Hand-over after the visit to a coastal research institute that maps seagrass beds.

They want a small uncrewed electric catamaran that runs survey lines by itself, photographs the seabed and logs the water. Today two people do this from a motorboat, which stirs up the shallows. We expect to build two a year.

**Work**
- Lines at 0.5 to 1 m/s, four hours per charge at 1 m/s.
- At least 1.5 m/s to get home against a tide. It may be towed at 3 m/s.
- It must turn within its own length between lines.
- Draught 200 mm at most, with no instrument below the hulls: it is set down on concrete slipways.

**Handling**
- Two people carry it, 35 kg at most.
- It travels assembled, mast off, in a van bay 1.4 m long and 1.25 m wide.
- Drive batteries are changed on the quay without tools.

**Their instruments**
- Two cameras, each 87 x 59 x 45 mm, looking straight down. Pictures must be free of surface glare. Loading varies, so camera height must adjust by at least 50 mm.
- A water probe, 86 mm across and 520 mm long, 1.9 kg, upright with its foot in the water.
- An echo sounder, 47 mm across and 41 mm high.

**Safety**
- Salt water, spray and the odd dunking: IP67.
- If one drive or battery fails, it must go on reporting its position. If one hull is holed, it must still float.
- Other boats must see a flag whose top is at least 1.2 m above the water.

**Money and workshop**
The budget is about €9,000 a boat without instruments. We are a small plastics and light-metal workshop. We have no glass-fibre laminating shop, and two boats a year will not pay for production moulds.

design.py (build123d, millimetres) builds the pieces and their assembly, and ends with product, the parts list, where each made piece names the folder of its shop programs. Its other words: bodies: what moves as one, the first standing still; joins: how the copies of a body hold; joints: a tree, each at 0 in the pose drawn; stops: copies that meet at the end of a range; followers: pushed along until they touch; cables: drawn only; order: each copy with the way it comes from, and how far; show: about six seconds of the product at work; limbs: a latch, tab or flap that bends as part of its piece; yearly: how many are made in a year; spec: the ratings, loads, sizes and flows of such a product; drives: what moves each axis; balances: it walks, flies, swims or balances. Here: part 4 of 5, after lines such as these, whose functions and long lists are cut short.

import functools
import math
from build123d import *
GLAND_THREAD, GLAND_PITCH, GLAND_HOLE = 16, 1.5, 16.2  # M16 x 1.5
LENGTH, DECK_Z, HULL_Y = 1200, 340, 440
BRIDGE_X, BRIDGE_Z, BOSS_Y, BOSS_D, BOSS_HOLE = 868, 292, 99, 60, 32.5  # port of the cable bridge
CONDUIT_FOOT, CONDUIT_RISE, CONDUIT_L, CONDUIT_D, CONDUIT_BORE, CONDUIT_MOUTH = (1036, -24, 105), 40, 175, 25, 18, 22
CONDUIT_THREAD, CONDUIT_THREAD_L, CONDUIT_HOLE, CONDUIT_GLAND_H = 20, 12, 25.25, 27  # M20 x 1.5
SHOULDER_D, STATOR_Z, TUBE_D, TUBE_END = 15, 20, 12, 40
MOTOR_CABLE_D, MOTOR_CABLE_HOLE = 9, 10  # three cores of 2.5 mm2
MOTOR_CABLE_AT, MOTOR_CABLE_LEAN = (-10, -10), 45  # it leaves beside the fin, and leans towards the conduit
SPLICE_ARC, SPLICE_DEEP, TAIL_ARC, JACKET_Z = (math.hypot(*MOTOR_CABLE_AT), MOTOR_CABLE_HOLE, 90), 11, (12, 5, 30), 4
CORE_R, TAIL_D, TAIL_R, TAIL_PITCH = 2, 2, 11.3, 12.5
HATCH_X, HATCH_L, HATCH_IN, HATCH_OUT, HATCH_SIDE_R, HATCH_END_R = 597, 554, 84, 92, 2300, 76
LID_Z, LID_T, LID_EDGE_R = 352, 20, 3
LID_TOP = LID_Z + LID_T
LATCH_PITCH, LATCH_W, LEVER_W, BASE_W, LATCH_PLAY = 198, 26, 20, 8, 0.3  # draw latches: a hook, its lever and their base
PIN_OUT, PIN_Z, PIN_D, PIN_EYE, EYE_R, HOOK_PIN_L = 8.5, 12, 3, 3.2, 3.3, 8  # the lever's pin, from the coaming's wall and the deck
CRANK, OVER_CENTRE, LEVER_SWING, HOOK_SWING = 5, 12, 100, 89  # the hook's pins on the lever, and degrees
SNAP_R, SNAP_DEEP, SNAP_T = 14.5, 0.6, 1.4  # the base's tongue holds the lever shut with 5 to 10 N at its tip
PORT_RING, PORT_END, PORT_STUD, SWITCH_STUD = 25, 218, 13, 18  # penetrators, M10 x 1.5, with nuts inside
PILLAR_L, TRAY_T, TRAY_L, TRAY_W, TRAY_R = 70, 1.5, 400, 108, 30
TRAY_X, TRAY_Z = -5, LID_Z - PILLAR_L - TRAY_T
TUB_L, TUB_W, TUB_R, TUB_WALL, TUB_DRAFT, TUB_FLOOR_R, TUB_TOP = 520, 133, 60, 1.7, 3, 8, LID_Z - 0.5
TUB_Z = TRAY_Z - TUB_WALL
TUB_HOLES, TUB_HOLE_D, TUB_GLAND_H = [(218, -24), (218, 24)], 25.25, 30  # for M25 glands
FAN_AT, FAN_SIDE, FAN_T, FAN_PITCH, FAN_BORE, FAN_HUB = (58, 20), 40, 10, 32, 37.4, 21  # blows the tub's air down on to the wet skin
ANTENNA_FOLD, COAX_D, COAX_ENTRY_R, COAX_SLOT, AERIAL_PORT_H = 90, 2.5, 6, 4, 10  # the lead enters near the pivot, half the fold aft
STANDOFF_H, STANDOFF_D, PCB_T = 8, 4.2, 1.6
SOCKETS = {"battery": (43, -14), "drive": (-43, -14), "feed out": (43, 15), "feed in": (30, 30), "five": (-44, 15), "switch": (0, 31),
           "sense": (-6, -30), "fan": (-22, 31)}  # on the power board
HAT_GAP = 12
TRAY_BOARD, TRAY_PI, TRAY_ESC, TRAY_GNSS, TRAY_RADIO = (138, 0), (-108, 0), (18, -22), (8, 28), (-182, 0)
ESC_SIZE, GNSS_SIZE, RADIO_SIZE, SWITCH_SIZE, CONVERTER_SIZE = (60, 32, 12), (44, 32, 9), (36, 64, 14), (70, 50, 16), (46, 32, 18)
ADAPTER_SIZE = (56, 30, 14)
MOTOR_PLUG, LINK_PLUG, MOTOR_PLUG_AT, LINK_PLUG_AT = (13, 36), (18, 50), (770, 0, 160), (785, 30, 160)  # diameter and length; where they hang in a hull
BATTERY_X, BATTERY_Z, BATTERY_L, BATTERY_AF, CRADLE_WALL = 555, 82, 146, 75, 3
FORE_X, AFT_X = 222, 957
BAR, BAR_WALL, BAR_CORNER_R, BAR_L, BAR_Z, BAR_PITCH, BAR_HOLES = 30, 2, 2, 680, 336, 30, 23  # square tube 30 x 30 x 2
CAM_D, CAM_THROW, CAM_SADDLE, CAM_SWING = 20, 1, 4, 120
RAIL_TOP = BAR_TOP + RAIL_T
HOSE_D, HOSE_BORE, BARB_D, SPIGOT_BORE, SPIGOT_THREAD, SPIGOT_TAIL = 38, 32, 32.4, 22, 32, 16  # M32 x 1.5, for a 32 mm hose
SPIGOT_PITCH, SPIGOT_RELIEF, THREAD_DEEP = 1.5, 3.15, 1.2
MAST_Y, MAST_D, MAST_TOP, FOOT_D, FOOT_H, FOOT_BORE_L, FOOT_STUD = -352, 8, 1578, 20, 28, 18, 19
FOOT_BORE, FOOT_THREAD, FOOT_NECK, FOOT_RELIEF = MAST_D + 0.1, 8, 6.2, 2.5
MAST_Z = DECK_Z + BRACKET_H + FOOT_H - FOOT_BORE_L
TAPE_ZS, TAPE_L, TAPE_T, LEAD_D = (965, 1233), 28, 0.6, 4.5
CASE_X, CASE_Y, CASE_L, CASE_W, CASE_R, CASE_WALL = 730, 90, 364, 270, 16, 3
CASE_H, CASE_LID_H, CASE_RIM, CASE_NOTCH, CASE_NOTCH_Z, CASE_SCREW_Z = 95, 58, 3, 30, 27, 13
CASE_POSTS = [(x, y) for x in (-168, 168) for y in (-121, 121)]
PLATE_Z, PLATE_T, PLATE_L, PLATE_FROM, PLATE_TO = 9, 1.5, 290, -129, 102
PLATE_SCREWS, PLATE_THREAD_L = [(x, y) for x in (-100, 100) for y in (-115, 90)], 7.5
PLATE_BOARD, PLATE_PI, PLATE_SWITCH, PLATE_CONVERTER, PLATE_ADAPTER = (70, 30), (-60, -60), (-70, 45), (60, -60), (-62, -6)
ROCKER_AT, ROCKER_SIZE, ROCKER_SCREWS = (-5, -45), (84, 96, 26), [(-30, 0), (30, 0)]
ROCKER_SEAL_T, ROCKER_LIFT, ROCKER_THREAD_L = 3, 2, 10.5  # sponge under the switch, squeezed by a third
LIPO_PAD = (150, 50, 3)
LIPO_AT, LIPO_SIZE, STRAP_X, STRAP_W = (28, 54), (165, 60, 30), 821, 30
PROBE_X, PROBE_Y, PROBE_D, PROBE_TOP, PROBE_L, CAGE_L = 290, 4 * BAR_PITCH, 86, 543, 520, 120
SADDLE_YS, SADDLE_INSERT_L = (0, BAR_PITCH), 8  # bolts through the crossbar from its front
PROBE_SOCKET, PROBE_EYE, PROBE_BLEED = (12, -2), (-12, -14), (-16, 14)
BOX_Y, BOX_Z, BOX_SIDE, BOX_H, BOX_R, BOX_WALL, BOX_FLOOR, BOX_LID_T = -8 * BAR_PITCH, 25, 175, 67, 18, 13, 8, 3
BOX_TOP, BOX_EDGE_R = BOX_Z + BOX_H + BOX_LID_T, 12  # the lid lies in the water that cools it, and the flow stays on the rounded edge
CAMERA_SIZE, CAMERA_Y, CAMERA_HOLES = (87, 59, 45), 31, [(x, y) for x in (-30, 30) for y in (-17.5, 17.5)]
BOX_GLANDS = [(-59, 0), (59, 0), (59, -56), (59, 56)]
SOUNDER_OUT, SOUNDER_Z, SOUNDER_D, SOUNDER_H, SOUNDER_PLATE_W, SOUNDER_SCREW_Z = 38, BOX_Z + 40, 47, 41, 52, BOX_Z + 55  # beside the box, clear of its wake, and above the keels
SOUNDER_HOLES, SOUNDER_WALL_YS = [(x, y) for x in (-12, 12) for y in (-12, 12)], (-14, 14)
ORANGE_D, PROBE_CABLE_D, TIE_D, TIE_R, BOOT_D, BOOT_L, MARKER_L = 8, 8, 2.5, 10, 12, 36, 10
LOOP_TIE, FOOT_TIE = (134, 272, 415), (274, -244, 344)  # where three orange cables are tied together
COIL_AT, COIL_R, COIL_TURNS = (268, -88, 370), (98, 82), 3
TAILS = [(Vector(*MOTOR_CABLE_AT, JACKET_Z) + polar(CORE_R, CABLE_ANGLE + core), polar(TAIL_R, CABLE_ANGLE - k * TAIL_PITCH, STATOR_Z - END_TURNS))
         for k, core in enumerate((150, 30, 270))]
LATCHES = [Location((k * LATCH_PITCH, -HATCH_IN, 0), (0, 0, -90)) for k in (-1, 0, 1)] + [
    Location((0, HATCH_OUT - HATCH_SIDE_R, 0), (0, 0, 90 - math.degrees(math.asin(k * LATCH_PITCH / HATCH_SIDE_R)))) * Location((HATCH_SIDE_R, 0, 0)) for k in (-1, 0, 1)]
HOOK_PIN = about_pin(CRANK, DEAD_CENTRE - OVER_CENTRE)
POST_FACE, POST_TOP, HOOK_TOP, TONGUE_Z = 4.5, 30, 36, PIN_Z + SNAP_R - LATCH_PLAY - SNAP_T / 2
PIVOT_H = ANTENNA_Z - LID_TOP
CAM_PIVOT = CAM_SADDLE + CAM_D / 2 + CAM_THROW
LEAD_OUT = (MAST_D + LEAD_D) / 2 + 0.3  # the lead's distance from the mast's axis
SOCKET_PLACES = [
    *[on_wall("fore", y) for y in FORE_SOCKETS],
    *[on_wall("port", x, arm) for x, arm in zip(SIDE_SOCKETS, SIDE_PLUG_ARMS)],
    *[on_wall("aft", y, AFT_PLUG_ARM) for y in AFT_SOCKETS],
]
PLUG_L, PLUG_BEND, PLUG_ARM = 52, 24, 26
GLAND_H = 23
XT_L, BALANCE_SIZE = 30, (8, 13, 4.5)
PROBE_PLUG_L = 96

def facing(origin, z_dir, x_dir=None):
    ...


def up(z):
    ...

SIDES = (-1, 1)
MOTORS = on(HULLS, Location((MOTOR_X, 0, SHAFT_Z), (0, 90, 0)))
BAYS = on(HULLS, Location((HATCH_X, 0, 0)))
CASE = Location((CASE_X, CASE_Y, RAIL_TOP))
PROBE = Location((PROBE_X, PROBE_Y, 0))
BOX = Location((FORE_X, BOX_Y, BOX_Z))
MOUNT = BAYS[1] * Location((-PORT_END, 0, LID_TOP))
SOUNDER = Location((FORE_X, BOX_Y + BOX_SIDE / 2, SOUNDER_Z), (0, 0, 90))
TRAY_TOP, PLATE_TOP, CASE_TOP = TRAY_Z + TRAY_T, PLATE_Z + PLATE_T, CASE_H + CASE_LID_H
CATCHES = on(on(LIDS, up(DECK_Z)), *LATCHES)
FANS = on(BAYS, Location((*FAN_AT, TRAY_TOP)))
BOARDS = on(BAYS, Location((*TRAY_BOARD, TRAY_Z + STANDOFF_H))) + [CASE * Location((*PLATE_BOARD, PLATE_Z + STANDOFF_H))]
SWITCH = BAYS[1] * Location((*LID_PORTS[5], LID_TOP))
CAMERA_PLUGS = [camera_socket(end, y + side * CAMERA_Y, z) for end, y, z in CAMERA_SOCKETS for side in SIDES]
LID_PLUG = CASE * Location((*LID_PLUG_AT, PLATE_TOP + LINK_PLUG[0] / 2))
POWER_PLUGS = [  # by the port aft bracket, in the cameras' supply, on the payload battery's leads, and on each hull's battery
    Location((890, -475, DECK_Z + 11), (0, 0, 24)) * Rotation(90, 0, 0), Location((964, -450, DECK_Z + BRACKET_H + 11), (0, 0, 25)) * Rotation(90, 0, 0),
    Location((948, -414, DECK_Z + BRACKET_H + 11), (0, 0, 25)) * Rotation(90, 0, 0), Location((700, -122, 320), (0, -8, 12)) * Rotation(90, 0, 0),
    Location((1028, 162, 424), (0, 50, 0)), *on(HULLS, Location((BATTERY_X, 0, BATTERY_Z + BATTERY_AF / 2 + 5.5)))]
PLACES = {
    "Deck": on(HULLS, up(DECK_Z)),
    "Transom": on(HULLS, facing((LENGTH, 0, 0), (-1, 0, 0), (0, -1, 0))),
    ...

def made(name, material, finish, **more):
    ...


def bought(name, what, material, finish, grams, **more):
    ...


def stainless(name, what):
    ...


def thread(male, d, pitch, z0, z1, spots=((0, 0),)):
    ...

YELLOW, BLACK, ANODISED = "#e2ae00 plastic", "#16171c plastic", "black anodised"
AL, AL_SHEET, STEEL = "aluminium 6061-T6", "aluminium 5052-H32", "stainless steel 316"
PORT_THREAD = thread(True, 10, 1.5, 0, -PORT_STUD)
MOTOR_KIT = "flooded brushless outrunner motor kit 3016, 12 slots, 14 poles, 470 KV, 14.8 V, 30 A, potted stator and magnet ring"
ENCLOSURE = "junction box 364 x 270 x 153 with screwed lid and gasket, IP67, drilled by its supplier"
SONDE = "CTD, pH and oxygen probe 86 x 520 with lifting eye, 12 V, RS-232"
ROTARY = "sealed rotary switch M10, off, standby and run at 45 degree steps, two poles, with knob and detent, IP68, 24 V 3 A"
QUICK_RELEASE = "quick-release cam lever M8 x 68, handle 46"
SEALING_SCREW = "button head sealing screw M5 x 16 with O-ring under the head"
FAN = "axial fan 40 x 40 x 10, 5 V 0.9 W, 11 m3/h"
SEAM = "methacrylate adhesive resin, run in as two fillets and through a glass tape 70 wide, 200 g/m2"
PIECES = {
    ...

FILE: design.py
    **made("Fairing", "PA12", BLACK), **made("Stator base", AL, ANODISED), **made("Rotor cup", AL, ANODISED),
    **made("Shaft", STEEL, "stainless steel"), **made("Collar", STEEL, "stainless steel"),
    **made("Port propeller", "PA12", "#e6d21e plastic"), **made("Starboard propeller", "PA12", "#e6d21e plastic"),
    **made("Coaming", "ASA", BLACK), **made("Hatch lid", "ASA", "#1d2030 plastic"), **made("Hatch gasket", "foam", "black foam"),
    **made("Latch", "PA12", BLACK), **made("Latch lever", "PA12", BLACK), **made("Latch base", "PA12", BLACK),
    **made("Tub", "ABS", BLACK), **made("Tray", AL_SHEET, "aluminium"),
    **made("Antenna mount", "PA12", BLACK), **made("Power board", "FR4", "green"),
    **made("Bracket", "PA12", BLACK), **made("Mast bracket", "PA12", BLACK),
    **made("Crossbar", "aluminium 6063-T6", ANODISED), **made("Crush block", "PA12", BLACK), **made("Rail", "aluminium 6063-T6", "aluminium"),
    **made("Hose spigot", "acetal (POM)", BLACK, threads=thread(True, SPIGOT_THREAD, SPIGOT_PITCH, -SPIGOT_RELIEF, -SPIGOT_TAIL)),
    **made("Spigot seal", "rubber EPDM", "black rubber"), **made("Bridge hose", "rubber EPDM", "black rubber"),
    **made("Case plate", AL_SHEET, "aluminium"), **made("Switch gasket", "foam", "black foam"),
    **made("Probe holder", "PA12", BLACK),
    **made("Camera housing", "ASA", "white plastic"), **made("Camera lid", AL_SHEET, "anodised aluminium"),
    **made("Camera window", "acrylic", "clear"), **made("Camera plate", AL_SHEET, "aluminium"),
    **made("Hanger", AL_SHEET, ANODISED), **made("Stay", AL_SHEET, ANODISED), **made("Stay block", "PA12", BLACK),
    **made("Sounder bracket", AL_SHEET, ANODISED),
    **made("Mast foot", STEEL, "stainless steel", threads=thread(True, FOOT_THREAD, 1.25, -FOOT_RELIEF, -FOOT_STUD)),
    **made("Flag", "fabric", "#e01424 fabric"),
    **bought("Bow seam", SEAM, "methacrylate resin", "#e8e4d0 plastic", 26), **bought("Bay seam", SEAM, "methacrylate resin", "#e8e4d0 plastic", 76),
    **bought("Stern seam", SEAM, "methacrylate resin", "#e8e4d0 plastic", 54),
    **bought("Bow foam", "two-part polyurethane resin, poured, rises rigid and closed-celled to 32 kg/m3", "polyurethane resin", "#e8dfb4 plastic", 150),
    **bought("Bay foam", "two-part polyurethane resin, third pour, rises rigid and closed-celled to 32 kg/m3", "polyurethane resin", "#e8dfb4 plastic", 123),
    **bought("Stern foam", "two-part polyurethane resin, second pour, rises rigid and closed-celled to 32 kg/m3", "polyurethane resin", "#e8dfb4 plastic", 215),
    **bought("Tub gland", "cable gland M25 x 1.5 with a multi-hole seal, nylon, IP68", "PA6", BLACK, 19.3, threads=thread(True, 25, 1.5, 0, -9)),
    **bought("Tub gland nut", "locknut M25 x 1.5, nylon", "PA6", BLACK, 2.8, threads=thread(False, 25, 1.5, 0, 6)),
    **bought("Port nut", "thin nut M10 x 1.5, 16 across flats, aluminium", "aluminium", "aluminium", 2, threads=thread(False, 10, 1.5, 0, 5)),
    **bought("Motor plug", "keyed in-line plug and socket, 13 across, 3 poles, 30 A", "PA6", "#e8b060 plastic", 9),
    **bought("Link plug", "keyed in-line plug and socket, 7 poles, 13 A", "PA6", BLACK, 18),
    **bought("Pillar screw", "button head sealing screw M4 x 25 with O-ring under the head", STEEL, "stainless steel", 2.9, threads=thread(True, 4, 0.7, 0, -25)),
    **bought("Case screw", SEALING_SCREW, STEEL, "stainless steel", 3.3, threads=thread(True, 5, 0.8, 0, -16)),
    **bought("Foot bolt", SEALING_SCREW, STEEL, "stainless steel", 3.3, threads=thread(True, 5, 0.8, 0, -16)),
    **bought("Latch pin", "grooved pin ISO 8742 3 x 20, grooves in its middle third, stainless", STEEL, "stainless steel", 1.1),
    **bought("Hook pin", "grooved pin ISO 8745 3 x 8, grooves in one half, stainless", STEEL, "stainless steel", 0.44),
    **bought("Fan frame", FAN, "PBT-GF30", BLACK, 9.9), **bought("Fan rotor", FAN, "PBT-GF30, on a steel ring magnet", "dark grey plastic", 6.8),
    **bought("Conduit gland", "nylon gland M20 x 1.5, body bore 14, with a slit seal for 9 mm cable, IP68", "PA6", BLACK, 11, threads=thread(True, CONDUIT_THREAD, GLAND_PITCH, 0, -9)),
    **bought("Battery", "lithium-ion battery pack 14.8 V 18 Ah, 146 x 75 x 75, with protection board and thermistor, XT90 lead", "plastic", "#2a62a8 plastic", 1150),
    **bought("Battery strap", "hook-and-loop strap 20 x 350", "fabric", "black fabric", 6, flexible=True),
    **bought("Bush", "flanged plain bush 6 x 8 x 6, flange 12, grade for running under water, water uptake under 0.1%", "PPS with carbon fibre and PTFE", "dark grey plastic", 0.33),
    **bought("Thrust shim", "shim ring DIN 988 6 x 12 x 1, stainless", STEEL, "stainless steel", 0.67),
    **bought("Stator", MOTOR_KIT, "laminated silicon steel, epoxy coated", "dark grey", 40),
    **bought("Windings", MOTOR_KIT, "copper, potted", "copper", 32),
    **bought("Magnet ring", MOTOR_KIT, "steel ring with neodymium magnets, epoxy coated", "nickel", 40),
    **bought("Pillar", "hexagon standoff M4 x 70, female-female, 7 across flats, aluminium", "aluminium", "aluminium", 7,
        threads=thread(False, 4, 0.7, 0, 12) + thread(False, 4, 0.7, PILLAR_L, PILLAR_L - 12)),
    **bought("Autopilot spacer", "male-female hexagon standoff M2.5 x 12 + 6, 5 across flats, brass", "brass", "brass", 2,
        threads=thread(True, 2.5, 0.45, 0, -6) + thread(False, 2.5, 0.45, HAT_GAP, HAT_GAP - 8)),
    **bought("End plug", "blanking plug M10 x 1.5 with O-ring, head 25", "aluminium", ANODISED, 13, threads=PORT_THREAD),
    **bought("Blanking plug", "blanking plug M10 x 1.5 with O-ring, head 20", "aluminium", ANODISED, 8, threads=PORT_THREAD),
    **bought("Vent plug", "pressure relief vent M10 x 1.5 with O-ring", "aluminium", ANODISED, 14, threads=PORT_THREAD),
    **bought("Satellite antenna", "helical GNSS antenna, M10 x 1.5 stud with O-ring", "plastic", BLACK, 20, threads=PORT_THREAD),
    **bought("Aerial penetrator", "cable penetrator M10 x 1.5 with O-ring, for 2.5 mm coaxial cable", "aluminium", ANODISED, 7, threads=PORT_THREAD),
    **bought("Antenna", "2.4 GHz antenna 7 dBi, 15 x 305, with hinge knuckle", "plastic", BLACK, 60),
    **bought("Power switch", ROTARY, "aluminium", ANODISED, 10, threads=thread(True, 10, 1.5, 0, -SWITCH_STUD)),
    **bought("Switch knob", ROTARY, "aluminium", ANODISED, 16),
    **bought("Computer", "single-board computer 85 x 56 with Wi-Fi, 5 V 5 W", "FR4", "green", 50),
    **bought("Autopilot", "autopilot board 65 x 56 with inertial sensors, compass, pulse outputs and analogue inputs, 5 V", "FR4", "blue", 25),
    **bought("Speed controller", "reversible sensorless brushless speed controller, 7 to 26 V, phase current measured and limited to 30 A, in a finned case", "aluminium", "blue anodised aluminium", 40),
    **bought("Satellite receiver", "GNSS receiver module, 5 V", "plastic", BLACK, 15),
    **bought("Radio", "2.4 GHz network radio module, 5 V 2 W", "aluminium", "aluminium", 40),
    **bought("Network switch", "five-port network switch module, 5 V 1 W", "plastic", BLACK, 40),
    **bought("Converter", "potted buck-boost converter, 9 to 18 V in, 12 V 2 A out, short-circuit proof", "aluminium", "aluminium", 35),
    **bought("Serial adapter", "USB serial adapter, one RS-232 and one TTL port, 5 V 0.3 W", "plastic", BLACK, 20),
    **bought("Cam stud", QUICK_RELEASE, STEEL, "stainless steel", 36, threads=thread(True, 8, 1.25, -45, -68)), **bought("Cam lever", QUICK_RELEASE, "aluminium", ANODISED, 16),
    **bought("Spigot nut", "locknut M32 x 1.5, nylon", "PA6", BLACK, 4, threads=thread(False, SPIGOT_THREAD, SPIGOT_PITCH, 0, 7)),
    **bought("Hose clip", "worm-drive hose clip 25 to 40, stainless", STEEL, "stainless steel", 17),
    **bought("Hose bung", "slit rubber bung, 20 long, for a bore of 22 and a cable of 8", "rubber EPDM", "black rubber", 8),
    **bought("Case", ENCLOSURE, "PC", "#dcdce6 plastic", 800,
        threads=thread(False, 8, 1.25, CASE_H, CASE_H - 22, CASE_POSTS) + thread(False, 3, 0.5, PLATE_Z, PLATE_Z - PLATE_THREAD_L, PLATE_SCREWS)),
    **bought("Case lid", ENCLOSURE, "PC", "#dcdce6 plastic", 620),
    **bought("Case lid screw", "slotted lid screw M8 x 30 of the junction box, nylon", "PA6", "grey plastic", 6, threads=thread(True, 8, 1.25, -10, -30)),
    **bought("Payload switch", "two-gang rocker switch 10 A in a surface housing with membrane cover, IP67", "plastic", "#d4d4e4 plastic", 90,
        threads=thread(False, 4, 0.7, 0, ROCKER_THREAD_L, ROCKER_SCREWS)),
    **bought("Payload battery", "lithium polymer battery pack 14.8 V 6 Ah, 165 x 60 x 30, in a hard case, with protection board and thermistor", "plastic", "#7d8088 plastic", 560),
    **bought("Battery pad", "self-adhesive hook-and-loop pad 150 x 50, both halves", "fabric", "black fabric", 7),
    **bought("Case strap", "hook-and-loop strap 30 x 1000", "fabric", "black fabric", 25, flexible=True),
    **bought("Panel socket", "circular connector M12, panel, front mount, IP67", "brass, nickel plated", "nickel", 20, threads=thread(True, 16, 1.5, 0, -15) + thread(False, 12, 1, 4, -5)),
    **bought("Panel nut", "locknut M16 x 1.5, 19 across flats", "brass, nickel plated", "nickel", 2.8, threads=thread(False, 16, 1.5, 0, 3)),
    **bought("Straight plug", "circular cable plug M12, straight, moulded, IP67", "brass contacts in TPU", "#2a2a2e plastic", 16, threads=thread(True, 12, 1, 4, -4.5)),
    **bought("Angled plug", "circular cable plug M12, angled, moulded, IP67", "brass contacts in TPU", BLACK, 16, threads=thread(True, 12, 1, 4, -4.5)),
    **bought("Cable gland", "nylon gland M16 x 1.5 for cables of 4.5 to 10 mm, IP68", "PA6", BLACK, 6.4, threads=thread(True, 16, 1.5, 0, -8)),
    **bought("Case vent", "pressure-equalising vent M16 x 1.5 with membrane and O-ring, nylon, IP68", "PA6", BLACK, 4.5, threads=thread(True, 16, 1.5, 0, -8)),
    **bought("Balance plug", "balance plug of the battery's lead, XH, 5 poles", "PA6", "white plastic", 0.6),
    **bought("Power plug", "XT90 plug, 90 A", "PA6", "#e8b060 plastic", 12),
    **bought("Socket washer", "sealing washer 16.2 x 40 x 1.5, nylon", "PA6", "#b8b4a0 plastic", 1.8),
    **bought("Probe", SONDE, "acetal", "#e4e4f0 plastic", 1900), **bought("Probe eye", SONDE, "titanium", "stainless steel", 25),
    **bought("Probe plug", "wet-mate cable plug with locking sleeve, 6 pins", "rubber", "black rubber", 35),
    **bought("Camera", "five-band multispectral camera 87 x 59 x 45, 5 to 15.8 V 4 W", "aluminium", "#b02020 paint", 230, threads=thread(False, 3, 0.5, 0, -7.5, CAMERA_HOLES)),
    **bought("Camera plug", "keyed crimp plug, 6 poles at 1.25 pitch, 1 A", "PA6", "white plastic", 0.4),
    **bought("Camera seal", "O-ring 185 x 2, NBR", "rubber NBR", "black rubber", 2.3),
    **bought("Heat pad", "thermal gap pad 44 x 116 x 2.5, 1.5 W/m K, self-adhesive", "silicone", "grey rubber", 26),
    **bought("Desiccant", "silica gel sachet 10 g, self-adhesive", "silica gel in paper", "white fabric", 10),
    **bought("Echo sounder", "single-beam echo sounder 115 kHz, 47 x 41, 5 V", "aluminium", ANODISED, 135, threads=thread(False, 3, 0.5, 0, -7, SOUNDER_HOLES)),
    **bought("Mast", f"pultruded glass-fibre rod {MAST_D} x {MAST_TOP - MAST_Z}", "glass fibre", "white plastic", 115),
    **bought("Mast antenna", "GNSS receiver with an upright helical antenna, 46 x 32 x 14, 5 V, serial, IP67", "plastic", BLACK, 25),
    **bought("Tape", "PVC insulating tape", "PVC", BLACK, 0.8, flexible=True), **bought("Receiver tape", "PVC insulating tape", "PVC", BLACK, 2.3, flexible=True),
    **bought("Splice potting", "two-part insulating potting resin for submerged cable joints, poured", "epoxy resin", BLACK, 3.7),
    **bought("Disc spring", "disc spring DIN 2093 A, 10 x 5.2 x 0.5, stainless", "stainless spring steel 301", "stainless steel", 0.22, flexible=True),
    "Board standoff": {"bought": "STANDOFF M3x8"}, "Computer standoff": {"bought": "STANDOFF M2.5x8"},
    "Insert": {"bought": "INSERT M8x12"}, "Saddle insert": {"bought": f"INSERT M8x{SADDLE_INSERT_L}"}, "Fan stud": {"bought": "STUD M3x16"},
}
# Screws that go into metal without a lock nut are fitted with thread locker, those in aluminium outdoors with one that also insulates.
for name, what in {
    "Thrust washer": "ISO7089 M6", "Collar screw": "ISO4026 M3x4", "Motor screw": "ISO4762 M3x20", "Propeller screw": "ISO4762 M3x12", "Fin bolt": "ISO4762 M4x25", "Fin nut": "ISO10511 M4",
    "Tub screw": "ISO7380 M4x10", "Lid end screw": "ISO7380 M4x8", "Mount screw": "ISO7380 M4x16", "Latch screw": "ISO7380 M4x16", "Fan nut": "ISO10511 M3",
    "Pivot bolt": "ISO4762 M5x40", "Pivot washer": "ISO7089 M5", "Pivot nut": "ISO7040 M5", "Board screw": "ISO7380 M3x6", "Computer screw": "ISO7380 M2.5x6",
    "Deck screw": "ISO4762 M6x25", "Deck washer": "ISO7089 M6", "Small deck screw": "ISO4762 M4x25", "Bracket bolt": "ISO4762 M8x70",
    "Bracket washer": "ISO7089 M8", "Bracket nut": "ISO7040 M8",
    "Jaw bolt": "ISO4762 M6x45", "Jaw washer": "ISO7089 M6", "Jaw nut": "ISO7040 M6", "Rail bolt": "ISO7380 M8x50", "Rail nut": "ISO7040 M8",
    "Plate screw": "ISO7380 M3x8", "Switch screw": "ISO7380 M4x14",
    "Clamp screw": "ISO4762 M5x30", "Clamp nut": "ISO7040 M5", "Bar screw": "ISO4762 M8x40", "Camera screw": "ISO7380 M3x8", "Box screw": "ISO4762 M4x16",
    "Hanger bolt": "ISO7380 M8x50", "Hanger nut": "ISO7040 M8", "Foot nut": "ISO7040 M5", "Saddle bolt": "ISO4762 M8x40", "Saddle washer": "ISO7089 M8",
    "Stay screw": "ISO7380 M8x16", "Sounder screw": "ISO7380 M4x12", "Sounder washer": "ISO7089 M4", "Mast nut": "ISO7040 M8",
}.items():
    PIECES.update(stainless(name, what))

SIDE_NAMES = ("port", "starboard")
FORE, AFT, TO_PORT, TO_STARBOARD, ABOVE, BELOW = [-1, 0, 0], [1, 0, 0], [0, -1, 0], [0, 1, 0], [0, 0, 1], [0, 0, -1]


def some(name, *numbers):
    return [f"{name}-{n}" for n in numbers]


def every(name):
    return some(name, *range(1, len(PLACES[name]) + 1))


def share(name, k, each=1):
    """The k-th lot of each copies: 0 is port, 1 starboard."""
    return some(name, *range(k * each + 1, (k + 1) * each + 1))


def one(name, k):
    return f"{name}-{k + 1}"


def point(place, x=0, y=0, z=0):
    return [round(v, 2) for v in (place * Location((x, y, z))).position]


def way(place, x=0, y=0, z=1):
    return [round(v, 4) for v in (place * Location((x, y, z))).position - place.position]


def put(names, origin, travel):
    return {"put": [names] if isinstance(names, str) else names, "from": origin, "travel": travel}


def each_along(name, numbers, travel, sense=1):
    """Copies that come in along their own axes."""
    return [put(f"{name}-{n}", way(PLACES[name][n - 1], z=sense), travel) for n in numbers]


def group(name, *steps):
    return {"group": name, "steps": list(steps)}


def shells(k):
    return [f"{SIDE_NAMES[k].title()} {half} shell-1" for half in ("outer", "inner")]


def brackets(k):
    return (["Bracket-1", "@mast bracket"], ["Bracket-2", "Bracket-3"])[k]


def rotor(k):
    return [*[one(n, k) for n in ("Rotor cup", "Shaft", "Magnet ring", "Collar", "Collar screw", "Thrust washer", "Thrust shim")], f"{SIDE_NAMES[k].title()} propeller-1", *share("Propeller screw", k, 2)]


def board_steps(k):
    return [put(share("Board standoff", k, 4), BELOW, 12), put(one("Power board", k), ABOVE, 30), put(share("Board screw", k, 4), ABOVE, 12)]


SEAMS = ("Bow seam", "Bay seam", "Stern seam")


def hull_steps(k):
    side, inboard, outboard = SIDE_NAMES[k], [0, -SIDES[k], 0], [0, SIDES[k], 0]
    return [
        group(f"{side} rotor", {"put": [one("Rotor cup", k)]}, put(one("Shaft", k), AFT, 60), put(one("Thrust shim", k), FORE, 45), put(one("Magnet ring", k), FORE, 45)),
        group(f"{side} drive", {"put": [one("Stator base", k)]}, put(one("Bush", 2 * k), FORE, 20), put(one("Bush", 2 * k + 1), AFT, 10),
              put([one("Stator", k), one("Windings", k)], AFT, 30), {"put": [one("Splice potting", k)], "in_place": "poured"},
              put(f"@{side} rotor", AFT, 50), put(one("Thrust washer", k), FORE, 15), put(one("Collar", k), FORE, 15),
              put(one("Collar screw", k), way(PLACES["Collar screw"][k]), 25), put(one("Fairing", k), FORE, 20), put(share("Motor screw", k, 2), FORE, 70),
              put(f"{side.title()} propeller-1", AFT, 45), put(share("Propeller screw", k, 2), AFT, 35)),
        group(f"{side} deck", {"put": [one("Deck", k)]}, put(share("Backing plate", k, 2), BELOW, 20), put(one("Coaming", k), ABOVE, 20)),
        group(f"{side} hull", {"put": [one("Keel", k)]}, put([one("Fore bulkhead", k), one("Aft bulkhead", k)], ABOVE, 60),
              put(shells(k)[0], outboard, 120), put(shells(k)[1], inboard, 120), put(one("Transom", k), AFT, 20),
              *each_along("Conduit", [k + 1], CONDUIT_L), *each_along("Conduit gland", [k + 1], 12),
              {"put": [one(name, k) for name in SEAMS], "in_place": "poured"}, put(one("Battery cradle", k), ABOVE, 60),
              put(one("Spigot seal", k), inboard, 10), put(one("Hose spigot", k), inboard, 25), put(one("Spigot nut", k), outboard, 20),
              {"put": [one("Bow foam", k), one("Stern foam", k), one("Bay foam", k)], "in_place": "poured"}, put(f"@{side} deck", ABOVE, 30),
              put(one("Bow bumper", k), FORE, 100), put(one("Stern bumper", k), AFT, 80),
              put(f"@{side} drive", AFT, 200), put(one("Heel shoe", k), BELOW, 40), put(share("Fin nut", k, 5), TO_PORT, 20), put(share("Fin bolt", k, 5), TO_STARBOARD, 40),
              *[put(name, ABOVE, 70) for name in brackets(k)],
              put(share("Deck washer", k, 4), ABOVE, 12), put(share("Deck screw", k, 4) + share("Small deck screw", k, 8), ABOVE, 40)),
    ]


NAVIGATION = [put(share("Computer standoff", 0, 4), BELOW, 12), put("Computer-1", ABOVE, 30), put(every("Autopilot spacer"), ABOVE, 30), put("Autopilot-1", ABOVE, 20),
              put(share("Computer screw", 0, 4), ABOVE, 12), put(["Satellite receiver-1", "Radio-1"], ABOVE, 20)]
LID_FITTINGS = [
    [put(every("End plug") + share("Blanking plug", 0, 3) + ["Vent plug-1"] + share("Lid end screw", 0, 4), ABOVE, 20)],
    [put([*some("Blanking plug", 4, 5), "Satellite antenna-1", "Aerial penetrator-1", *some("Lid end screw", 5, 6)], ABOVE, 20), put("Vent plug-2", ABOVE, 20),
        put(["Power switch-1", "Switch knob-1"], ABOVE, 25),
     put("Antenna mount-1", ABOVE, 20), put(every("Mount screw"), ABOVE, 20), put("Antenna-1", [0.7, 0, 0.7], 50), put("Pivot washer-1", AFT, 40), put("Disc spring-1", AFT, 40),
     put("Pivot bolt-1", TO_PORT, 45), put("Pivot nut-1", TO_STARBOARD, 15)]]


def hatch_steps(k):
    side = SIDE_NAMES[k]
    return [
        group(f"{side} tray", {"put": [one("Tray", k)]}, put(share("Fan stud", k, 2), BELOW, 20), *board_steps(k), put(one("Speed controller", k), ABOVE, 20),
              put([one("Fan frame", k), one("Fan rotor", k)], ABOVE, 20), put(share("Fan nut", k, 2), ABOVE, 10), *(NAVIGATION if k else [])),
        group(f"{side} tub", {"put": [one("Tub", k)]}, put(share("Tub gland", k, 2), BELOW, 12), put(share("Tub gland nut", k, 2), ABOVE, 12)),
        group(f"{side} hatch", {"put": [one("Hatch lid", k)]}, put(one("Hatch gasket", k), BELOW, 12), *LID_FITTINGS[k], put(share("Port nut", k, 6), BELOW, 25),
              put(share("Pillar", k, 4), BELOW, 20), put(share("Pillar screw", k, 4), ABOVE, 30),
              put(f"@{side} tray", BELOW, 80), put(f"@{side} tub", BELOW, 80), put(share("Tub screw", k, 4), BELOW, 15)),
    ]


def latch_steps(n):
    """Pinned together on the bench, and then screwed to the coaming."""
    place = CATCHES[n]
    return [
        group(f"latch {n + 1}", {"put": [one("Latch base", n)]}, put(one("Latch lever", n), ABOVE, 30), *each_along("Latch pin", [n + 1], 25),
              put(one("Latch", n), way(place, -1, 0, 0), 25), *each_along("Hook pin", (2 * n + 1, 2 * n + 2), 10)),
        put(f"@latch {n + 1}", way(place, 0.8, 0, 0.6), 30), *each_along("Latch screw", [n + 1], 25),
    ]


def put_in(steps):
    return [name for step in steps for name in (put_in(step["steps"]) if "group" in step else step["put"]) if name[0] != "@"]


ORDER = [
    group("mast bracket", {"put": ["Mast bracket-1"]}, put("Mast nut-1", BELOW, 15)),
    *hull_steps(0), *hull_steps(1), *hatch_steps(0), *hatch_steps(1),
    group("bridge", {"put": ["Bridge hose-1"]}, put("Hose clip-1", TO_PORT, 25), put("Hose clip-2", TO_STARBOARD, 25)),
    group("case plate", {"put": ["Case plate-1"]}, *board_steps(2), put(share("Computer standoff", 1, 4), BELOW, 12), put("Computer-2", ABOVE, 30),
        put(share("Computer screw", 1, 4), ABOVE, 12), put(["Network switch-1", "Converter-1", "Serial adapter-1"], ABOVE, 20)),
    group("case lid", {"put": ["Case lid-1"]}, put(["Switch gasket-1", "Battery pad-1"], ABOVE, 10), put("Payload switch-1", ABOVE, 20), put(every("Switch screw"), BELOW, 15)),
    group("probe", {"put": ["Probe-1", "Probe eye-1"]}, put("Probe plug-1", ABOVE, 20)),
    group("probe holder", {"put": ["Probe holder-1"]}, put(every("Saddle insert"), FORE, 40)),
    group("stay block", {"put": ["Stay block-1"]}, put("Insert-1", ABOVE, 15), put("Insert-2", FORE, 15)),
    group("cameras", {"put": ["Camera plate-1"]}, put(every("Camera"), BELOW, 20), put(some("Camera screw", *range(1, 9)), ABOVE, 12)),
    group("sounder", {"put": ["Sounder bracket-1"]}, put("Echo sounder-1", BELOW, 20), put(some("Camera screw", *range(13, 17)), ABOVE, 12)),
    group("camera lid", {"put": ["Camera lid-1"]}, put(some("Cable gland", 3, 4, 5, 6), ABOVE, 15), *each_along("Panel nut", range(11, 15), 10),
          put(every("Hanger"), ABOVE, 20), put(every("Foot bolt"), BELOW, 20), put(every("Foot nut"), ABOVE, 15)),
    group("camera box", {"put": ["Camera housing-1"]}, put("Camera window-1", BELOW, 10), put("Desiccant-1", ABOVE, 70), put("@cameras", ABOVE, 70),
          put(some("Camera screw", *range(9, 13)), ABOVE, 20), put(["Heat pad-1", "Camera seal-1"], ABOVE, 10),
          *each_along("Camera plug", range(1, len(CAMERA_PLUGS) + 1), 6), put("@camera lid", ABOVE, 20), put(every("Box screw"), ABOVE, 25),
          put("@sounder", TO_STARBOARD, 20), put(every("Sounder washer"), TO_STARBOARD, 10), put(every("Sounder screw"), TO_STARBOARD, 15)),
    group("mast", {"put": ["Mast foot-1"]}, put("Mast-1", ABOVE, 25), put("Flag-1", ABOVE, 250), put("Mast antenna-1", TO_PORT, 20), {"put": [*every("Tape"), "Receiver tape-1"], "in_place": "wound"}),
    *[group(name, {"put": [one("Crossbar", k)]}, put(one("Crush block", 2 * k), TO_PORT, BAR_L / 2), put(one("Crush block", 2 * k + 1), TO_STARBOARD, BAR_L / 2))
      for k, name in enumerate(("fore bar", "aft bar"))],
    {"put": ["@port hull"]}, put("@fore bar", TO_STARBOARD, 60), put("@aft bar", TO_STARBOARD, 60), put("@bridge", TO_STARBOARD, 40), put("@starboard hull", TO_STARBOARD, 60),
    put("Hose bung-1", TO_PORT, 40), put("Hose bung-2", TO_STARBOARD, 40),
    *each_along("Bracket washer", range(1, 13), 10), *each_along("Bracket bolt", range(1, 5), 75), *each_along("Bracket nut", range(1, 5), 15),
    *[put([one("Cam stud", n), one("Cam lever", n)], way(place), 75) for n, place in enumerate(PLACES["Cam lever"])], *each_along("Bracket nut", range(5, 9), 15),
    *each_along("Jaw washer", range(1, 9), 10), *each_along("Jaw bolt", range(1, 5), 50), *each_along("Jaw nut", range(1, 5), 12),
    put(every("Battery"), ABOVE, 320), {"put": every("Battery strap"), "in_place": "tied"},
    put(some("Power plug", 6, 7) + every("Motor plug") + some("Link plug", 1, 2), ABOVE, 250), put("@port hatch", ABOVE, 120), put("@starboard hatch", ABOVE, 120),
    *[step for n in range(len(CATCHES)) for step in latch_steps(n)],
    put("@camera box", BELOW, 60), put(every("Hanger bolt"), FORE, 55), put(some("Hanger nut", 1, 2), AFT, 18),
    put("@stay block", BELOW, 20), put("Bar screw-1", ABOVE, 45), put("Stay-1", FORE, 20), put(every("Stay screw"), FORE, 20), {"put": ["Hanger nut-3"], "path": [[12, 0, 0], [0, 40, 0]]},
    put(every("Rail"), ABOVE, 20), put(every("Rail bolt"), ABOVE, 55), put(every("Rail nut"), BELOW, 18),
    {"put": ["@probe holder"], "path": [[40, 0, 0], [0, -20, 0], [0, 0, 250]]},
    put(every("Saddle washer"), FORE, 10), put(every("Saddle bolt"), FORE, 45), put("@probe", ABOVE, 400),
    put(every("Clamp screw"), TO_PORT, 35), put(every("Clamp nut"), TO_STARBOARD, 15),
    put("Case-1", ABOVE, 20), put(every("Case screw"), ABOVE, 25), put("@case plate", ABOVE, 100), put(every("Plate screw"), ABOVE, 15),
    put("Socket washer-1", TO_PORT, 10), *each_along("Panel socket", range(1, len(SOCKET_PLACES) + 1), 20), *each_along("Cable gland", (1, 2), 12),
    put("Case vent-1", FORE, 12), *each_along("Panel nut", (*range(1, 11), 15), 15), put("Link plug-3", ABOVE, 100),
    put("@case lid", ABOVE, 20), put(every("Case lid screw"), ABOVE, 60), put("Payload battery-1", ABOVE, 20), {"put": ["Case strap-1"], "in_place": "tied"},
    *each_along("Straight plug", range(1, 5), 15), *each_along("Angled plug", range(1, 5), 15),
    put("@mast", ABOVE, 25), put([*some("Power plug", 1, 2, 3, 4, 5), "Balance plug-1"], ABOVE, 20),
]

JOINS = [
    ["Satellite receiver-1", "Tray-2", "glue"], ["Radio-1", "Tray-2", "glue"], ["Network switch-1", "Case plate-1", "glue"], ["Converter-1", "Case plate-1", "glue"],  # adhesive pads
    ["Serial adapter-1", "Case plate-1", "glue"], ["Heat pad-1", "Camera plate-1", "glue"], ["Desiccant-1", "Camera housing-1", "glue"],
    # Standoffs and studs are clinched into the sheet, and the knurled inserts are melted in
    *[[n, "Tray-2", "press"] for n in share("Computer standoff", 0, 4)], *[[n, "Case plate-1", "press"] for n in share("Computer standoff", 1, 4) + share("Board standoff", 2, 4)],
    *[[n, "Stay block-1", "press"] for n in every("Insert")], *[[n, "Probe holder-1", "press"] for n in every("Saddle insert")],
    ["Probe holder-1", "Probe-1", "clamp"],
    ["Probe plug-1", "Probe-1", "press"],  # pushed on, and locked by its screwed sleeve
    ["Camera window-1", "Camera housing-1", "glue"], ["Mast-1", "Mast foot-1", "glue"], ["Flag-1", "Mast-1", "glue"],
    *[[n, "Mast-1", "glue"] for n in every("Tape")], ["Receiver tape-1", "Flag-1", "glue"], ["Receiver tape-1", "Mast antenna-1", "glue"],
    ["Case strap-1", "Case lid-1", "tie"],  # this strap and the batteries' close on themselves by hook and loop
    ["Battery pad-1", "Case lid-1", "glue"], ["Payload battery-1", "Battery pad-1", "glue"],  # one half is stuck to each, and the halves peel apart
]
for k in (0, 1):
    # The foam sticks to all that it is poured against, and the speed controller lies on a thermal adhesive pad
    JOINS += [[one(a, k), one(b, k), "glue"] for a, b in (
        ("Fore bulkhead", "Keel"), ("Aft bulkhead", "Keel"), ("Battery cradle", "Bay seam"), ("Conduit", "Aft bulkhead"), ("Bow foam", "Fore bulkhead"), ("Bay foam", "Fore bulkhead"),
        ("Stern foam", "Aft bulkhead"), ("Coaming", "Deck"), ("Fore bulkhead", "Deck"), ("Aft bulkhead", "Deck"), ("Transom", "Deck"), ("Transom", "Keel"), ("Keel", "Deck"),
        ("Bow bumper", "Deck"), ("Stern bumper", "Transom"), ("Hatch gasket", "Hatch lid"), ("Stator", "Stator base"), ("Splice potting", "Stator base"),
        ("Magnet ring", "Rotor cup"), ("Speed controller", "Tray"))]
    JOINS += [[shell, one(other, k), "glue"] for shell in shells(k) for other in ("Keel", "Deck", "Transom", "Fore bulkhead", "Aft bulkhead", *SEAMS)]
    JOINS += [[one(seam, k), one("Keel", k), "glue"] for seam in SEAMS] + [[one("Conduit", k), shells(k)[k], "glue"]]
    JOINS += [[n, one("Deck", k), "glue"] for n in share("Backing plate", k, 2)] + [[n, one("Stator base", k), "press"] for n in share("Bush", k, 2)]
    JOINS += [[n, one("Tray", k), "press"] for n in share("Board standoff", k, 4) + share("Fan stud", k, 2)]
    JOINS += [[n, one("Battery cradle", k), "tie"] for n in share("Battery strap", k, 2)]
    JOINS += [[one("Shaft", k), one("Rotor cup", k), "press"], [one("Hose clip", k), "Bridge hose-1", "clamp"], ["Bridge hose-1", one("Hose spigot", k), "press"],
              [one("Hose bung", k), one("Hose spigot", k), "press"]]
for n in range(len(CATCHES)):
    JOINS += [[one("Latch pin", n), one("Latch base", n), "press"], *[[pin, one("Latch lever", n), "press"] for pin in share("Hook pin", n, 2)]]

LATCH_NAMES = [f"{side} latch {n}" for side in SIDE_NAMES for n in range(1, len(LATCHES) + 1)]
CAM_NAMES = [f"{side} {end} cam" for side in SIDE_NAMES for end in ("fore", "aft")]
BODIES = {
    "frame": ["Keel-1"],
    **{f"{side} propeller": rotor(k) for k, side in enumerate(SIDE_NAMES)},
    **{f"{side} hatch": [n for n in put_in(hatch_steps(k)) if n not in ("Antenna-1", "Switch knob-1", one("Fan rotor", k))] for k, side in enumerate(SIDE_NAMES)},
    **{f"{side} fan": [one("Fan rotor", k)] for k, side in enumerate(SIDE_NAMES)},
    **{name: [one("Latch lever", n), *share("Hook pin", n, 2)] for n, name in enumerate(LATCH_NAMES)},
    **{f"{name} hook": [one("Latch", n)] for n, name in enumerate(LATCH_NAMES)},
    **{name: [one("Cam lever", n)] for n, name in enumerate(CAM_NAMES)},
    "antenna": ["Antenna-1"], "knob": ["Switch knob-1"],
}
# The cams take the play out of the crossbars. The frame parts at its bolts, and doesn't fold
JOINTS = [
    *[{"name": f"{side} propeller", "type": "hinge", "on": "frame", "moves": f"{side} propeller", "at": point(MOTORS[k], z=STATOR_Z), "axis": AFT} for k, side in enumerate(SIDE_NAMES)],
    *[{"name": name, "type": "hinge", "on": "frame", "moves": name, "at": point(place, PIN_OUT, 0, PIN_Z), "axis": way(place, 0, 1, 0), "range": [0, LEVER_SWING],
       "holds_by": [one("Latch lever", n), one("Latch base", n)]} for n, (name, place) in enumerate(zip(LATCH_NAMES, CATCHES))],
    *[{"name": f"{name} hook", "type": "hinge", "on": name, "moves": f"{name} hook", "at": point(place, HOOK_PIN[0], 0, HOOK_PIN[1]), "axis": way(place, 0, -1, 0),
       "range": [0, HOOK_SWING], "after": {name: LEVER_SWING}, "holds_by": "hand"} for name, place in zip(LATCH_NAMES, CATCHES)],
    *[{"name": f"{side} hatch", "type": "slide", "on": "frame", "moves": f"{side} hatch", "at": point(BAYS[k], z=LID_Z), "axis": ABOVE, "range": [0, 120],
       "comes_out": True, "holds_by": "hand", "after": {name: LEVER_SWING for name in LATCH_NAMES if name.startswith(side)}} for k, side in enumerate(SIDE_NAMES)],
    *[{"name": f"{side} fan", "type": "hinge", "on": f"{side} hatch", "moves": f"{side} fan", "at": point(FANS[k]), "axis": ABOVE} for k, side in enumerate(SIDE_NAMES)],
    *[{"name": name, "type": "hinge", "on": "frame", "moves": name, "at": point(place, z=CAM_PIVOT), "axis": way(place, 1, 0, 0), "range": [0, CAM_SWING],
       "holds_by": [one("Cam lever", n), one("Cam stud", n)]} for n, (name, place) in enumerate(zip(CAM_NAMES, PLACES["Cam lever"]))],
    {"name": "antenna fold", "type": "hinge", "on": "starboard hatch", "moves": "antenna", "at": point(MOUNT, z=PIVOT_H), "axis": TO_STARBOARD, "range": [0, ANTENNA_FOLD],
     "holds_by": ["Disc spring-1", "Antenna-1"]},
    {"name": "power switch", "type": "hinge", "on": "starboard hatch", "moves": "knob", "at": point(SWITCH), "axis": ABOVE, "range": [0, 90],
     "holds_by": ["Power switch-1", "Switch knob-1"]},
]
STOPS = [{"joint": "antenna fold", "at": angle, "between": ["Antenna-1", "Antenna mount-1"]} for angle in (0, ANTENNA_FOLD)]
for n, name in enumerate(LATCH_NAMES):
    hook, lever, k = one("Latch", n), one("Latch lever", n), n // len(LATCHES)
    STOPS += [{"joint": name, "at": 0, "between": [lever, one("Latch base", n)]}, {"joint": name, "at": LEVER_SWING, "between": [lever, one("Coaming", k)]},
              {"joint": f"{name} hook", "at": 0, "between": [hook, lever]}, {"joint": f"{name} hook", "at": HOOK_SWING, "between": [hook, one("Hatch lid", k)]}]
TONGUES = [{"name": f"{name} tongue", "of": one("Latch base", n), "box": [[POST_FACE + LATCH_PLAY, -BASE_W, TONGUE_Z - 4], [PIN_OUT + SNAP_R, BASE_W, TONGUE_Z + 3]],
            "at": point(place, POST_FACE + LATCH_PLAY, 0, TONGUE_Z), "axis": way(place, 0, 1, 0), "range": [0, 6]} for n, (name, place) in enumerate(zip(LATCH_NAMES, CATCHES))]

# ---------------------------------------------------------------- cables


def cable(d, finish, stops):
    """Stops are (point, direction); what lies in a tub moves with its hatch."""
    def body(p):
        in_tub = abs(p.X - HATCH_X) < TUB_L / 2 and abs(abs(p.Y) - HULL_Y) < TUB_W / 2 and p.Z > TUB_Z - TUB_GLAND_H
        return f"{SIDE_NAMES[p.Y > 0]} hatch" if in_tub else "frame"

    return {"d": d, "finish": finish, "through": [[body(p), [round(v, 1) for v in p], [round(v, 3) for v in heading.normalized()]] for p, heading in stops]}


def laid(d, finish, *corners):
    """Straight runs between corners, joined by the widest bends that fit."""
    points = [Vector(*c) for c in corners]
    runs = [b - a for a, b in zip(points, points[1:])]
    turns = [0, *[math.tan(math.radians(a.get_angle(b)) / 2) for a, b in zip(runs, runs[1:])], 0]
    stops = [(points[0], runs[0])]
    for k in range(1, len(runs)):
        reach = turns[k] * min(10 * d, *[runs[n].length / (turns[n] + turns[n + 1]) for n in (k - 1, k)])
        for run, sense in ((runs[k - 1], -1), (runs[k], 1)):
            stop = points[k] + run.normalized() * (sense * reach)
            if min((stop - stops[-1][0]).length, (stop - points[-1]).length) > 1.5:
                stops.append((stop, run))
    return cable(d, finish, [*stops, (points[-1], runs[-1])])


def hung(d, finish, *spots):
    """A free curve through spots; three more numbers in a spot are its direction there."""
    points = [Vector(*s[:3]) for s in spots]
    return cable(d, finish, [(p, Vector(*s[3:]) if len(s) > 3 else (points[k + 1] - p).normalized() + (p - points[k - 1]).normalized()) for k, (p, s) in enumerate(zip(points, spots))])


def in_hull(k, *corners):
    return [(x, y + SIDES[k] * HULL_Y, z) for x, y, z in corners]


def plugged(board, socket, aside, high, along=0):
    """Up from a pin of a power board's socket, to the height of the first bend."""
    x, y, z = point(BOARDS[board], SOCKETS[socket][0] + along, SOCKETS[socket][1] + aside, PCB_T)
    return [(x, y, z), (x, y, high)]


def leaving(place, x, y, z, heading):
    return (*point(place, x, y, z), *way(place, *heading))


RED, DARK, ORANGE, GREY = "#c41a1a plastic", "black rubber", "#e58a55 plastic", "grey plastic"
POLES_XT60, POLES_XT30 = ((RED, 3.6), (DARK, -3.6)), ((RED, 2.5), (DARK, -2.5))
TUB_HOLE_X, ESC_X, ESC_Y, ESC_Z = HATCH_X + TUB_HOLES[0][0], HATCH_X + TRAY_ESC[0], TRAY_ESC[1], TRAY_TOP + 5


def plug_ends(place, size):
    """The forward and the aft end of an in-line plug."""
    return [(place[0] + end * size[1] / 2, *place[1:]) for end in SIDES]


def hull_cables(k):
    """Each lead from the tub lies in a loop and ends in a plug, so that the hatch lifts 250 mm and is then unplugged."""
    aft, hole_y, top = ESC_X + ESC_SIZE[0] / 2, TUB_HOLES[0][1], BATTERY_Z + BATTERY_AF / 2 + 5.5
    near, far = plug_ends(MOTOR_PLUG_AT, MOTOR_PLUG)
    mouth, gland, crown = (leaving(PLACES["Conduit"][k], 0, 0, z, ABOVE) for z in (0, CONDUIT_L + CONDUIT_GLAND_H, CONDUIT_L + CONDUIT_GLAND_H + 42))
    motor = [leaving(MOTORS[k], *MOTOR_CABLE_AT, z, BELOW) for z in (JACKET_Z, 0)]
    motor_lead = hung(MOTOR_CABLE_D, DARK, *motor, mouth, gland)
    motor_lead["through"] += laid(MOTOR_CABLE_D, DARK, gland[:3], crown[:3], *in_hull(k, (814, *far[1:]), far))["through"][1:]
    return [
        *[laid(4.5, colour, *in_hull(k, (BATTERY_X + BATTERY_L / 2, y, 90), (660, y, 90), (660, y, top), (BATTERY_X + XT_L / 2, y, top))) for colour, y in POLES_XT60],
        *[laid(4.5, colour, *in_hull(k, (BATTERY_X - XT_L / 2, y, top), (470, y, top), (470, y - 10, 170), (TUB_HOLE_X - 3, hole_y + y, 195), (TUB_HOLE_X - 3, hole_y + y, 322)),
               *plugged(k, "battery", y, 322)[::-1]) for colour, y in POLES_XT60],
        *[laid(4, colour, *plugged(k, "drive", y, 326), *in_hull(k, (aft + 7, ESC_Y + y + 8, 326), (aft - 5, ESC_Y + y + 8, TRAY_TOP + ESC_SIZE[2]))) for colour, y in POLES_XT60],
        laid(MOTOR_CABLE_D, DARK, *in_hull(k, (aft, ESC_Y - 9, ESC_Z + 1), (aft + 14, ESC_Y - 9, ESC_Z + 1), (720, -40, 338), (TUB_HOLE_X + 3.7, hole_y, 338),
                                          (TUB_HOLE_X + 3.7, hole_y, 300), (TUB_HOLE_X + 3.7, hole_y, 95), (700, hole_y, 95), (700, *near[1:]), near)),
        motor_lead,
        *[hung(TAIL_D, DARK, *[leaving(MOTORS[k], *end, ABOVE) for end in tail]) for tail in TAILS],
        laid(2, RED, *plugged(k, "fan", 0, 308), *in_hull(k, (HATCH_X + FAN_AT[0] + 17, FAN_AT[1] + 16, 308), (HATCH_X + FAN_AT[0] + 17, FAN_AT[1] + 16, TRAY_TOP + FAN_T))),
    ]

def to_link(k, d, finish, start, dx, dy, high):
    """From a tub down through its second gland and round a loop to the plug of the bridge's cable."""
    x, y, z = plug_ends(LINK_PLUG_AT, LINK_PLUG)[0]
    hole_x, hole_y = TUB_HOLE_X + dx, TUB_HOLES[1][1] + dy
    return laid(d, finish, *start, *in_hull(k, (hole_x, hole_y, high), (hole_x, hole_y, 205 - dx), (690 + dx, y + dy, 205 - dx), (690 + dx, y + dy, z + dx), (x, y + dy, z + dx)))


def bridge_half(k):
    x, y, z = plug_ends(LINK_PLUG_AT, LINK_PLUG)[1]
    return in_hull(k, (x, y, z), (BRIDGE_X, y, z), (BRIDGE_X, y, BRIDGE_Z))


def starboard(d, finish, *corners):
    return laid(d, finish, *in_hull(1, *corners))


PILOT_Z = TRAY_Z + STANDOFF_H + 2 * PCB_T + HAT_GAP
PULSES_Z, PILOT_SOCKET_Z, RADIO_TOP, GNSS_TOP = PILOT_Z + 8.5, PILOT_Z + 4.5, TRAY_TOP + RADIO_SIZE[2], TRAY_TOP + GNSS_SIZE[2]
# In the fork the lead lies in an S, which is mirrored when the antenna is folded: it needs the same length at both stops.
COAX_ENTRY = MOUNT * Location((0, 0, PIVOT_H), (0, -ANTENNA_FOLD / 2, 0)) * up(-COAX_ENTRY_R)
AERIAL_LEAD = starboard(COAX_D, DARK, (406, 0, RADIO_TOP), (406, 0, 322), (HATCH_X - PORT_END, 0, 328), (HATCH_X - PORT_END, 0, LID_TOP + AERIAL_PORT_H))
AERIAL_LEAD["through"].append(["antenna", point(COAX_ENTRY), way(COAX_ENTRY)])
BOAT_CABLES = [
    *hull_cables(0), *hull_cables(1),
    laid(8, DARK, *bridge_half(0), *bridge_half(1)[::-1]),  # seven cores through the hose
    *[to_link(0, 3.5, colour, plugged(0, "feed out", y, 316 - y), -y, -2.7, 316 - y) for colour, y in POLES_XT30],  # the port battery's feed for navigation,
    *[to_link(1, 3.5, colour, plugged(1, "feed in", 0, 316 + y, -y), y, -2.7, 316 + y) for colour, y in POLES_XT30],  # to its diode on the starboard board
    *[to_link(k, 3, GREY, plugged(k, "switch", 0, 332, 2.5), -2.5, 2.5, 332) for k in (0, 1)],  # the run line, to the port relay and converter
    to_link(0, 3, GREY, in_hull(0, (590, -16, TRAY_TOP + ESC_SIZE[2]), (590, -16, 340)), 2.5, 2.5, 340),  # pulses to the port controller,
    to_link(1, 3, GREY, in_hull(1, (490, -23, PULSES_Z), (490, -23, 340)), 2.5, 2.5, 340),  # from the autopilot,
    starboard(3, GREY, (502, -23, PULSES_Z), (502, -23, 330), (590, -26, 330), (590, -26, TRAY_TOP + ESC_SIZE[2])),  # and to the starboard one
    to_link(0, 3, GREY, plugged(0, "sense", 0, 335), 0, 6, 335),  # the port battery's readings,
    to_link(1, 3, GREY, in_hull(1, (518, -12.5, PILOT_SOCKET_Z), (518, -12.5, 335)), 0, 6, 335),  # on to the autopilot,
    laid(3, GREY, *plugged(1, "sense", 0, 319), *in_hull(1, (640, -24, 319), (518, -7.5, 319), (518, -7.5, PILOT_SOCKET_Z))),  # and the starboard one's
    laid(3, DARK, *in_hull(1, (HATCH_X, PORT_RING, LID_TOP - SWITCH_STUD), (HATCH_X, PORT_RING, 326)), *plugged(1, "switch", 0, 326, -2.5)[::-1]),
    laid(3, RED, *plugged(1, "five", -2.5, 324), *in_hull(1, (518, 14, 324), (518, 14, PILOT_SOCKET_Z))),
    laid(3, RED, *plugged(1, "five", 2.5, 332), *in_hull(1, (420, 20, 332), (420, 20, RADIO_TOP))),
    starboard(4, GREY, (518, 2, PILOT_SOCKET_Z), (518, 2, 324), (560, 4, 324), (590, 24, 316), (590, 24, GNSS_TOP)),
    starboard(2.5, DARK, (HATCH_X + PORT_END, 0, LID_TOP - PORT_STUD), (HATCH_X + PORT_END, 0, 346), (760, 20, 347), (700, 39, 330), (618, 40, 312), (618, 40, GNSS_TOP)),
    starboard(3, "blue plastic", (543.5, 17.5, 296), (560, 17.5, 296), (560, -8, 326), (424, -8, 326), (424, -8, RADIO_TOP)),
    AERIAL_LEAD,
]

NET_TOP, HEADER_Z = RAIL_TOP + PLATE_TOP + SWITCH_SIZE[2], RAIL_TOP + PLATE_Z + STANDOFF_H + PCB_T + 8.5
CONVERTER_TOP, CONVERTER_SIDE = RAIL_TOP + PLATE_TOP + CONVERTER_SIZE[2], CASE_Y + PLATE_CONVERTER[1] - CONVERTER_SIZE[1] / 2
ADAPTER_TOP = RAIL_TOP + PLATE_TOP + ADAPTER_SIZE[2]


def from_socket(n, run, aside=0):
    return [point(PLACES["Panel socket"][n], aside, 0, -15 - more) for more in (0, run)]


def from_lid_plug(end, run, y=0, z=0):
    return [point(LID_PLUG, end * (LINK_PLUG[1] / 2 + more), y, z) for more in (0, run)]


CASE_CABLES = [
    # Both rockers hang on one lead of four cores. It lies in a loop and ends in a plug, so that the lid is laid aside or taken off.
    laid(6, DARK, *[point(CASE, *ROCKER_AT, z) for z in (CASE_TOP + ROCKER_LIFT + 6, 105)], (590, 30, 455), (585, 205, 445), *from_lid_plug(-1, 65)[::-1]),
    laid(3, DARK, *from_lid_plug(1, 14, -4, 2), (784, 174, 410), *plugged(2, "switch", 0, 410)[::-1]),
    laid(3, RED, *plugged(2, "five", -2.5, 410), (700, 80, 410), (649.5, -22, 400), (649.5, -22, 377), (649.5, 2, 377)),
    laid(3, RED, *plugged(2, "five", 2.5, 404), (685, 145, 404), (685, 145, NET_TOP)),
    laid(3, "blue plastic", (724.5, 47.5, 382), (742, 47.5, 382), (742, 100, 404), (685, 120, 404), (685, 120, NET_TOP)),
    laid(3, GREY, *from_socket(0, 30), (660, 54.5, 407), (660, 54.5, HEADER_Z)),  # the cameras' trigger
    laid(3, GREY, *from_socket(1, 30), (655, 92, 407), (655, 92, ADAPTER_TOP)),  # sounder
    laid(3, "blue plastic", *from_socket(2, 30), (640, 128, 407), (640, 128, NET_TOP)),
    laid(3, "blue plastic", *from_socket(3, 30), (640, 148, 407), (640, 148, NET_TOP)),
    laid(3, GREY, *from_socket(4, 15), (644, 30, 418), (646, 76, 418), (646, 76, ADAPTER_TOP)),  # probe
    laid(3, DARK, (696, 76, 375), (730, 76, 375), (756, 60, 376), (756, 29, 384), (724.5, 29, 384)),  # USB from their adapter
    laid(4, RED, *plugged(2, "drive", 0, 414), (802, 40, 414), (802, 40, CONVERTER_TOP)),
    laid(3, RED, *from_socket(5, 10), (795, 2, 377), (795, CONVERTER_SIDE, 377)),  # 12 V to the cameras
    laid(3, RED, (775, CONVERTER_SIDE, 377), (775, -8, 377), (690, -4, 392), (636.5, -4, 392), (636.5, -18, 403), (636.5, from_socket(4, 0)[0][1], 403)),  # and to the probe
    laid(4, RED, *from_lid_plug(1, 38, 0, -2.5), (818, 170, 420), *plugged(2, "feed out", 0, 420)[::-1]),  # charging: through the second rocker
    laid(4, RED, *from_lid_plug(1, 20, 4, 2), (845, 205, 440), (835, 100, 440), *from_socket(6, 45, 2.5)[::-1]),  # to one aft socket,
    laid(4, RED, *from_socket(6, 18, -2.5), *from_socket(7, 18)[::-1]),  # and on to the other
]


def from_plug(n):
    return leaving(PLACES["Straight plug"][n], 0, 0, PLUG_L, (0, 0, 1))


def from_angled(n):
    return leaving(PLACES["Angled plug"][n], PLUG_ARM, 0, PLUG_BEND, (1, 0, 0))


def plug_end(n, end, sense, aside=0):
    return leaving(POWER_PLUGS[n], end * XT_L / 2, aside, 0, (sense, 0, 0))


def boot_end(end):
    return leaving(POWER_PLUGS[3], end * (XT_L / 2 + BOOT_L), 0, 0, FORE)


def into_box(n):
    """Down into a gland of the camera box, and through it."""
    x, y, z = point(BOX, *BOX_GLANDS[n], BOX_H)
    return [(x, y, BOX_TOP + GLAND_H, *BELOW), (x, y, z, *BELOW)]


IN_BUNDLE = [(0, 4.7), (-4.1, -2.3), (4.1, -2.3)]  # three cables in a tie
TIES = [facing(LOOP_TIE, (1, 0, 2), (0, 1, 0)), facing(FOOT_TIE, (0.2, -1, -0.6), (-1, -0.2, 0)),
        *[facing((COIL_AT[0], COIL_AT[1] + side * COIL_R[1], COIL_AT[2]), (1, 0, 0), (0, 1, 0)) for side in SIDES],
        facing((COIL_AT[0] - COIL_R[0], COIL_AT[1], COIL_AT[2]), (0, 1, 0), (0, 0, 1))]


def tied(tie, n):
    return leaving(TIES[tie], *IN_BUNDLE[n], 0, ABOVE)


def cable_tie(place):
    turns = [k * math.pi / 2 for k in range(5)]
    return hung(TIE_D, "white plastic", *[leaving(place, TIE_R * math.cos(t), TIE_R * math.sin(t), 0, (-math.sin(t), math.cos(t), 0)) for t in turns])


def bar_tie(y, aft, top):
    """Round the forward crossbar and what lies behind it."""
    fore, foot, bend = FORE_X - BAR / 2 - 3, BAR_Z - BAR / 2 - 3, 8
    stops = [(fore, y, foot + bend, *ABOVE), (fore, y, top - bend, *ABOVE), (fore + bend, y, top, *AFT), (aft - bend, y, top, *AFT),
             (aft, y, top - bend, *BELOW), (aft, y, foot + bend, *BELOW), (aft - bend, y, foot, *FORE), (fore + bend, y, foot, *FORE)]
    return hung(TIE_D, "white plastic", *stops, stops[0])


def coiled():
    """Three turns in a bundle on the forward crossbar."""
    spots = []
    for k in range(2, 4 * COIL_TURNS + 1):
        turn, (wide, lift) = math.radians(90 * k), IN_BUNDLE[(k - 1) // 4]
        spots.append((COIL_AT[0] + (COIL_R[0] + wide) * math.cos(turn), COIL_AT[1] + (COIL_R[1] + wide) * math.sin(turn), COIL_AT[2] + lift, -math.sin(turn), math.cos(turn), 0))
    return spots


def wound(z0, z1, quarters, first):
    """Loose turns up the mast, from an angle in quarter turns."""
    rise, radius = (z1 - z0) / quarters, LEAD_OUT + 1.5
    return [(AFT_X + radius * math.cos(t), MAST_Y + radius * math.sin(t), z0 + k * rise, -math.sin(t), math.cos(t), rise / (radius * math.pi / 2))
            for k in range(quarters + 1) for t in [(first + k) * math.pi / 2]]


def taped(z):
    return [(AFT_X - LEAD_OUT, MAST_Y, z + k * (TAPE_L / 2 + 2), *ABOVE) for k in (-1, 1)]


LIPO_END = point(CASE, LIPO_AT[0] + LIPO_SIZE[0] / 2, LIPO_AT[1], CASE_TOP + LIPO_PAD[2] + 18)
PROBE_END = point(PROBE, *PROBE_SOCKET, PROBE_TOP + PROBE_PLUG_L)
SOUNDER_END = point(SOUNDER, SOUNDER_OUT, 0, 12)
DECK_CABLES = [
    hung(ORANGE_D, ORANGE, from_plug(3), (440, 184, 390), (382, 190, 380), (273, 202, 369), (188, 219, 362), (138, 243, 364), (121, 267, 386), tied(0, 0),
        (162, 246, 452), (198, 120, 455), (228, 0, 437), (248, -150, 394),
         tied(1, 1), (279, -293, 292), *into_box(2)),
    hung(ORANGE_D, ORANGE, from_plug(0), (369, 24, 412), (285, 26, 410), (200, 68, 402), (160, 150, 385), (136, 216, 378), (126, 252, 386), tied(0, 1),
        (170, 236, 443), (194, 125, 442), (218, 5, 427), (238, -150, 392),
         tied(1, 0), (285, -270, 304), *into_box(1)),
    hung(ORANGE_D, ORANGE, plug_end(3, -1, -1), boot_end(-1), (600, -128, 326), (518, -104, 372), (429, -56, 402), (358, -14, 414), (270, 12, 418), (212, 70, 412),
        (180, 150, 396), (162, 225, 378), (138, 266, 381), tied(0, 2),
         (176, 250, 436), (204, 130, 430), (202, 10, 420), (228, -150, 388), tied(1, 2), (266, -262, 302), (238, -241, 264), (186, -240, 222), *into_box(0)),
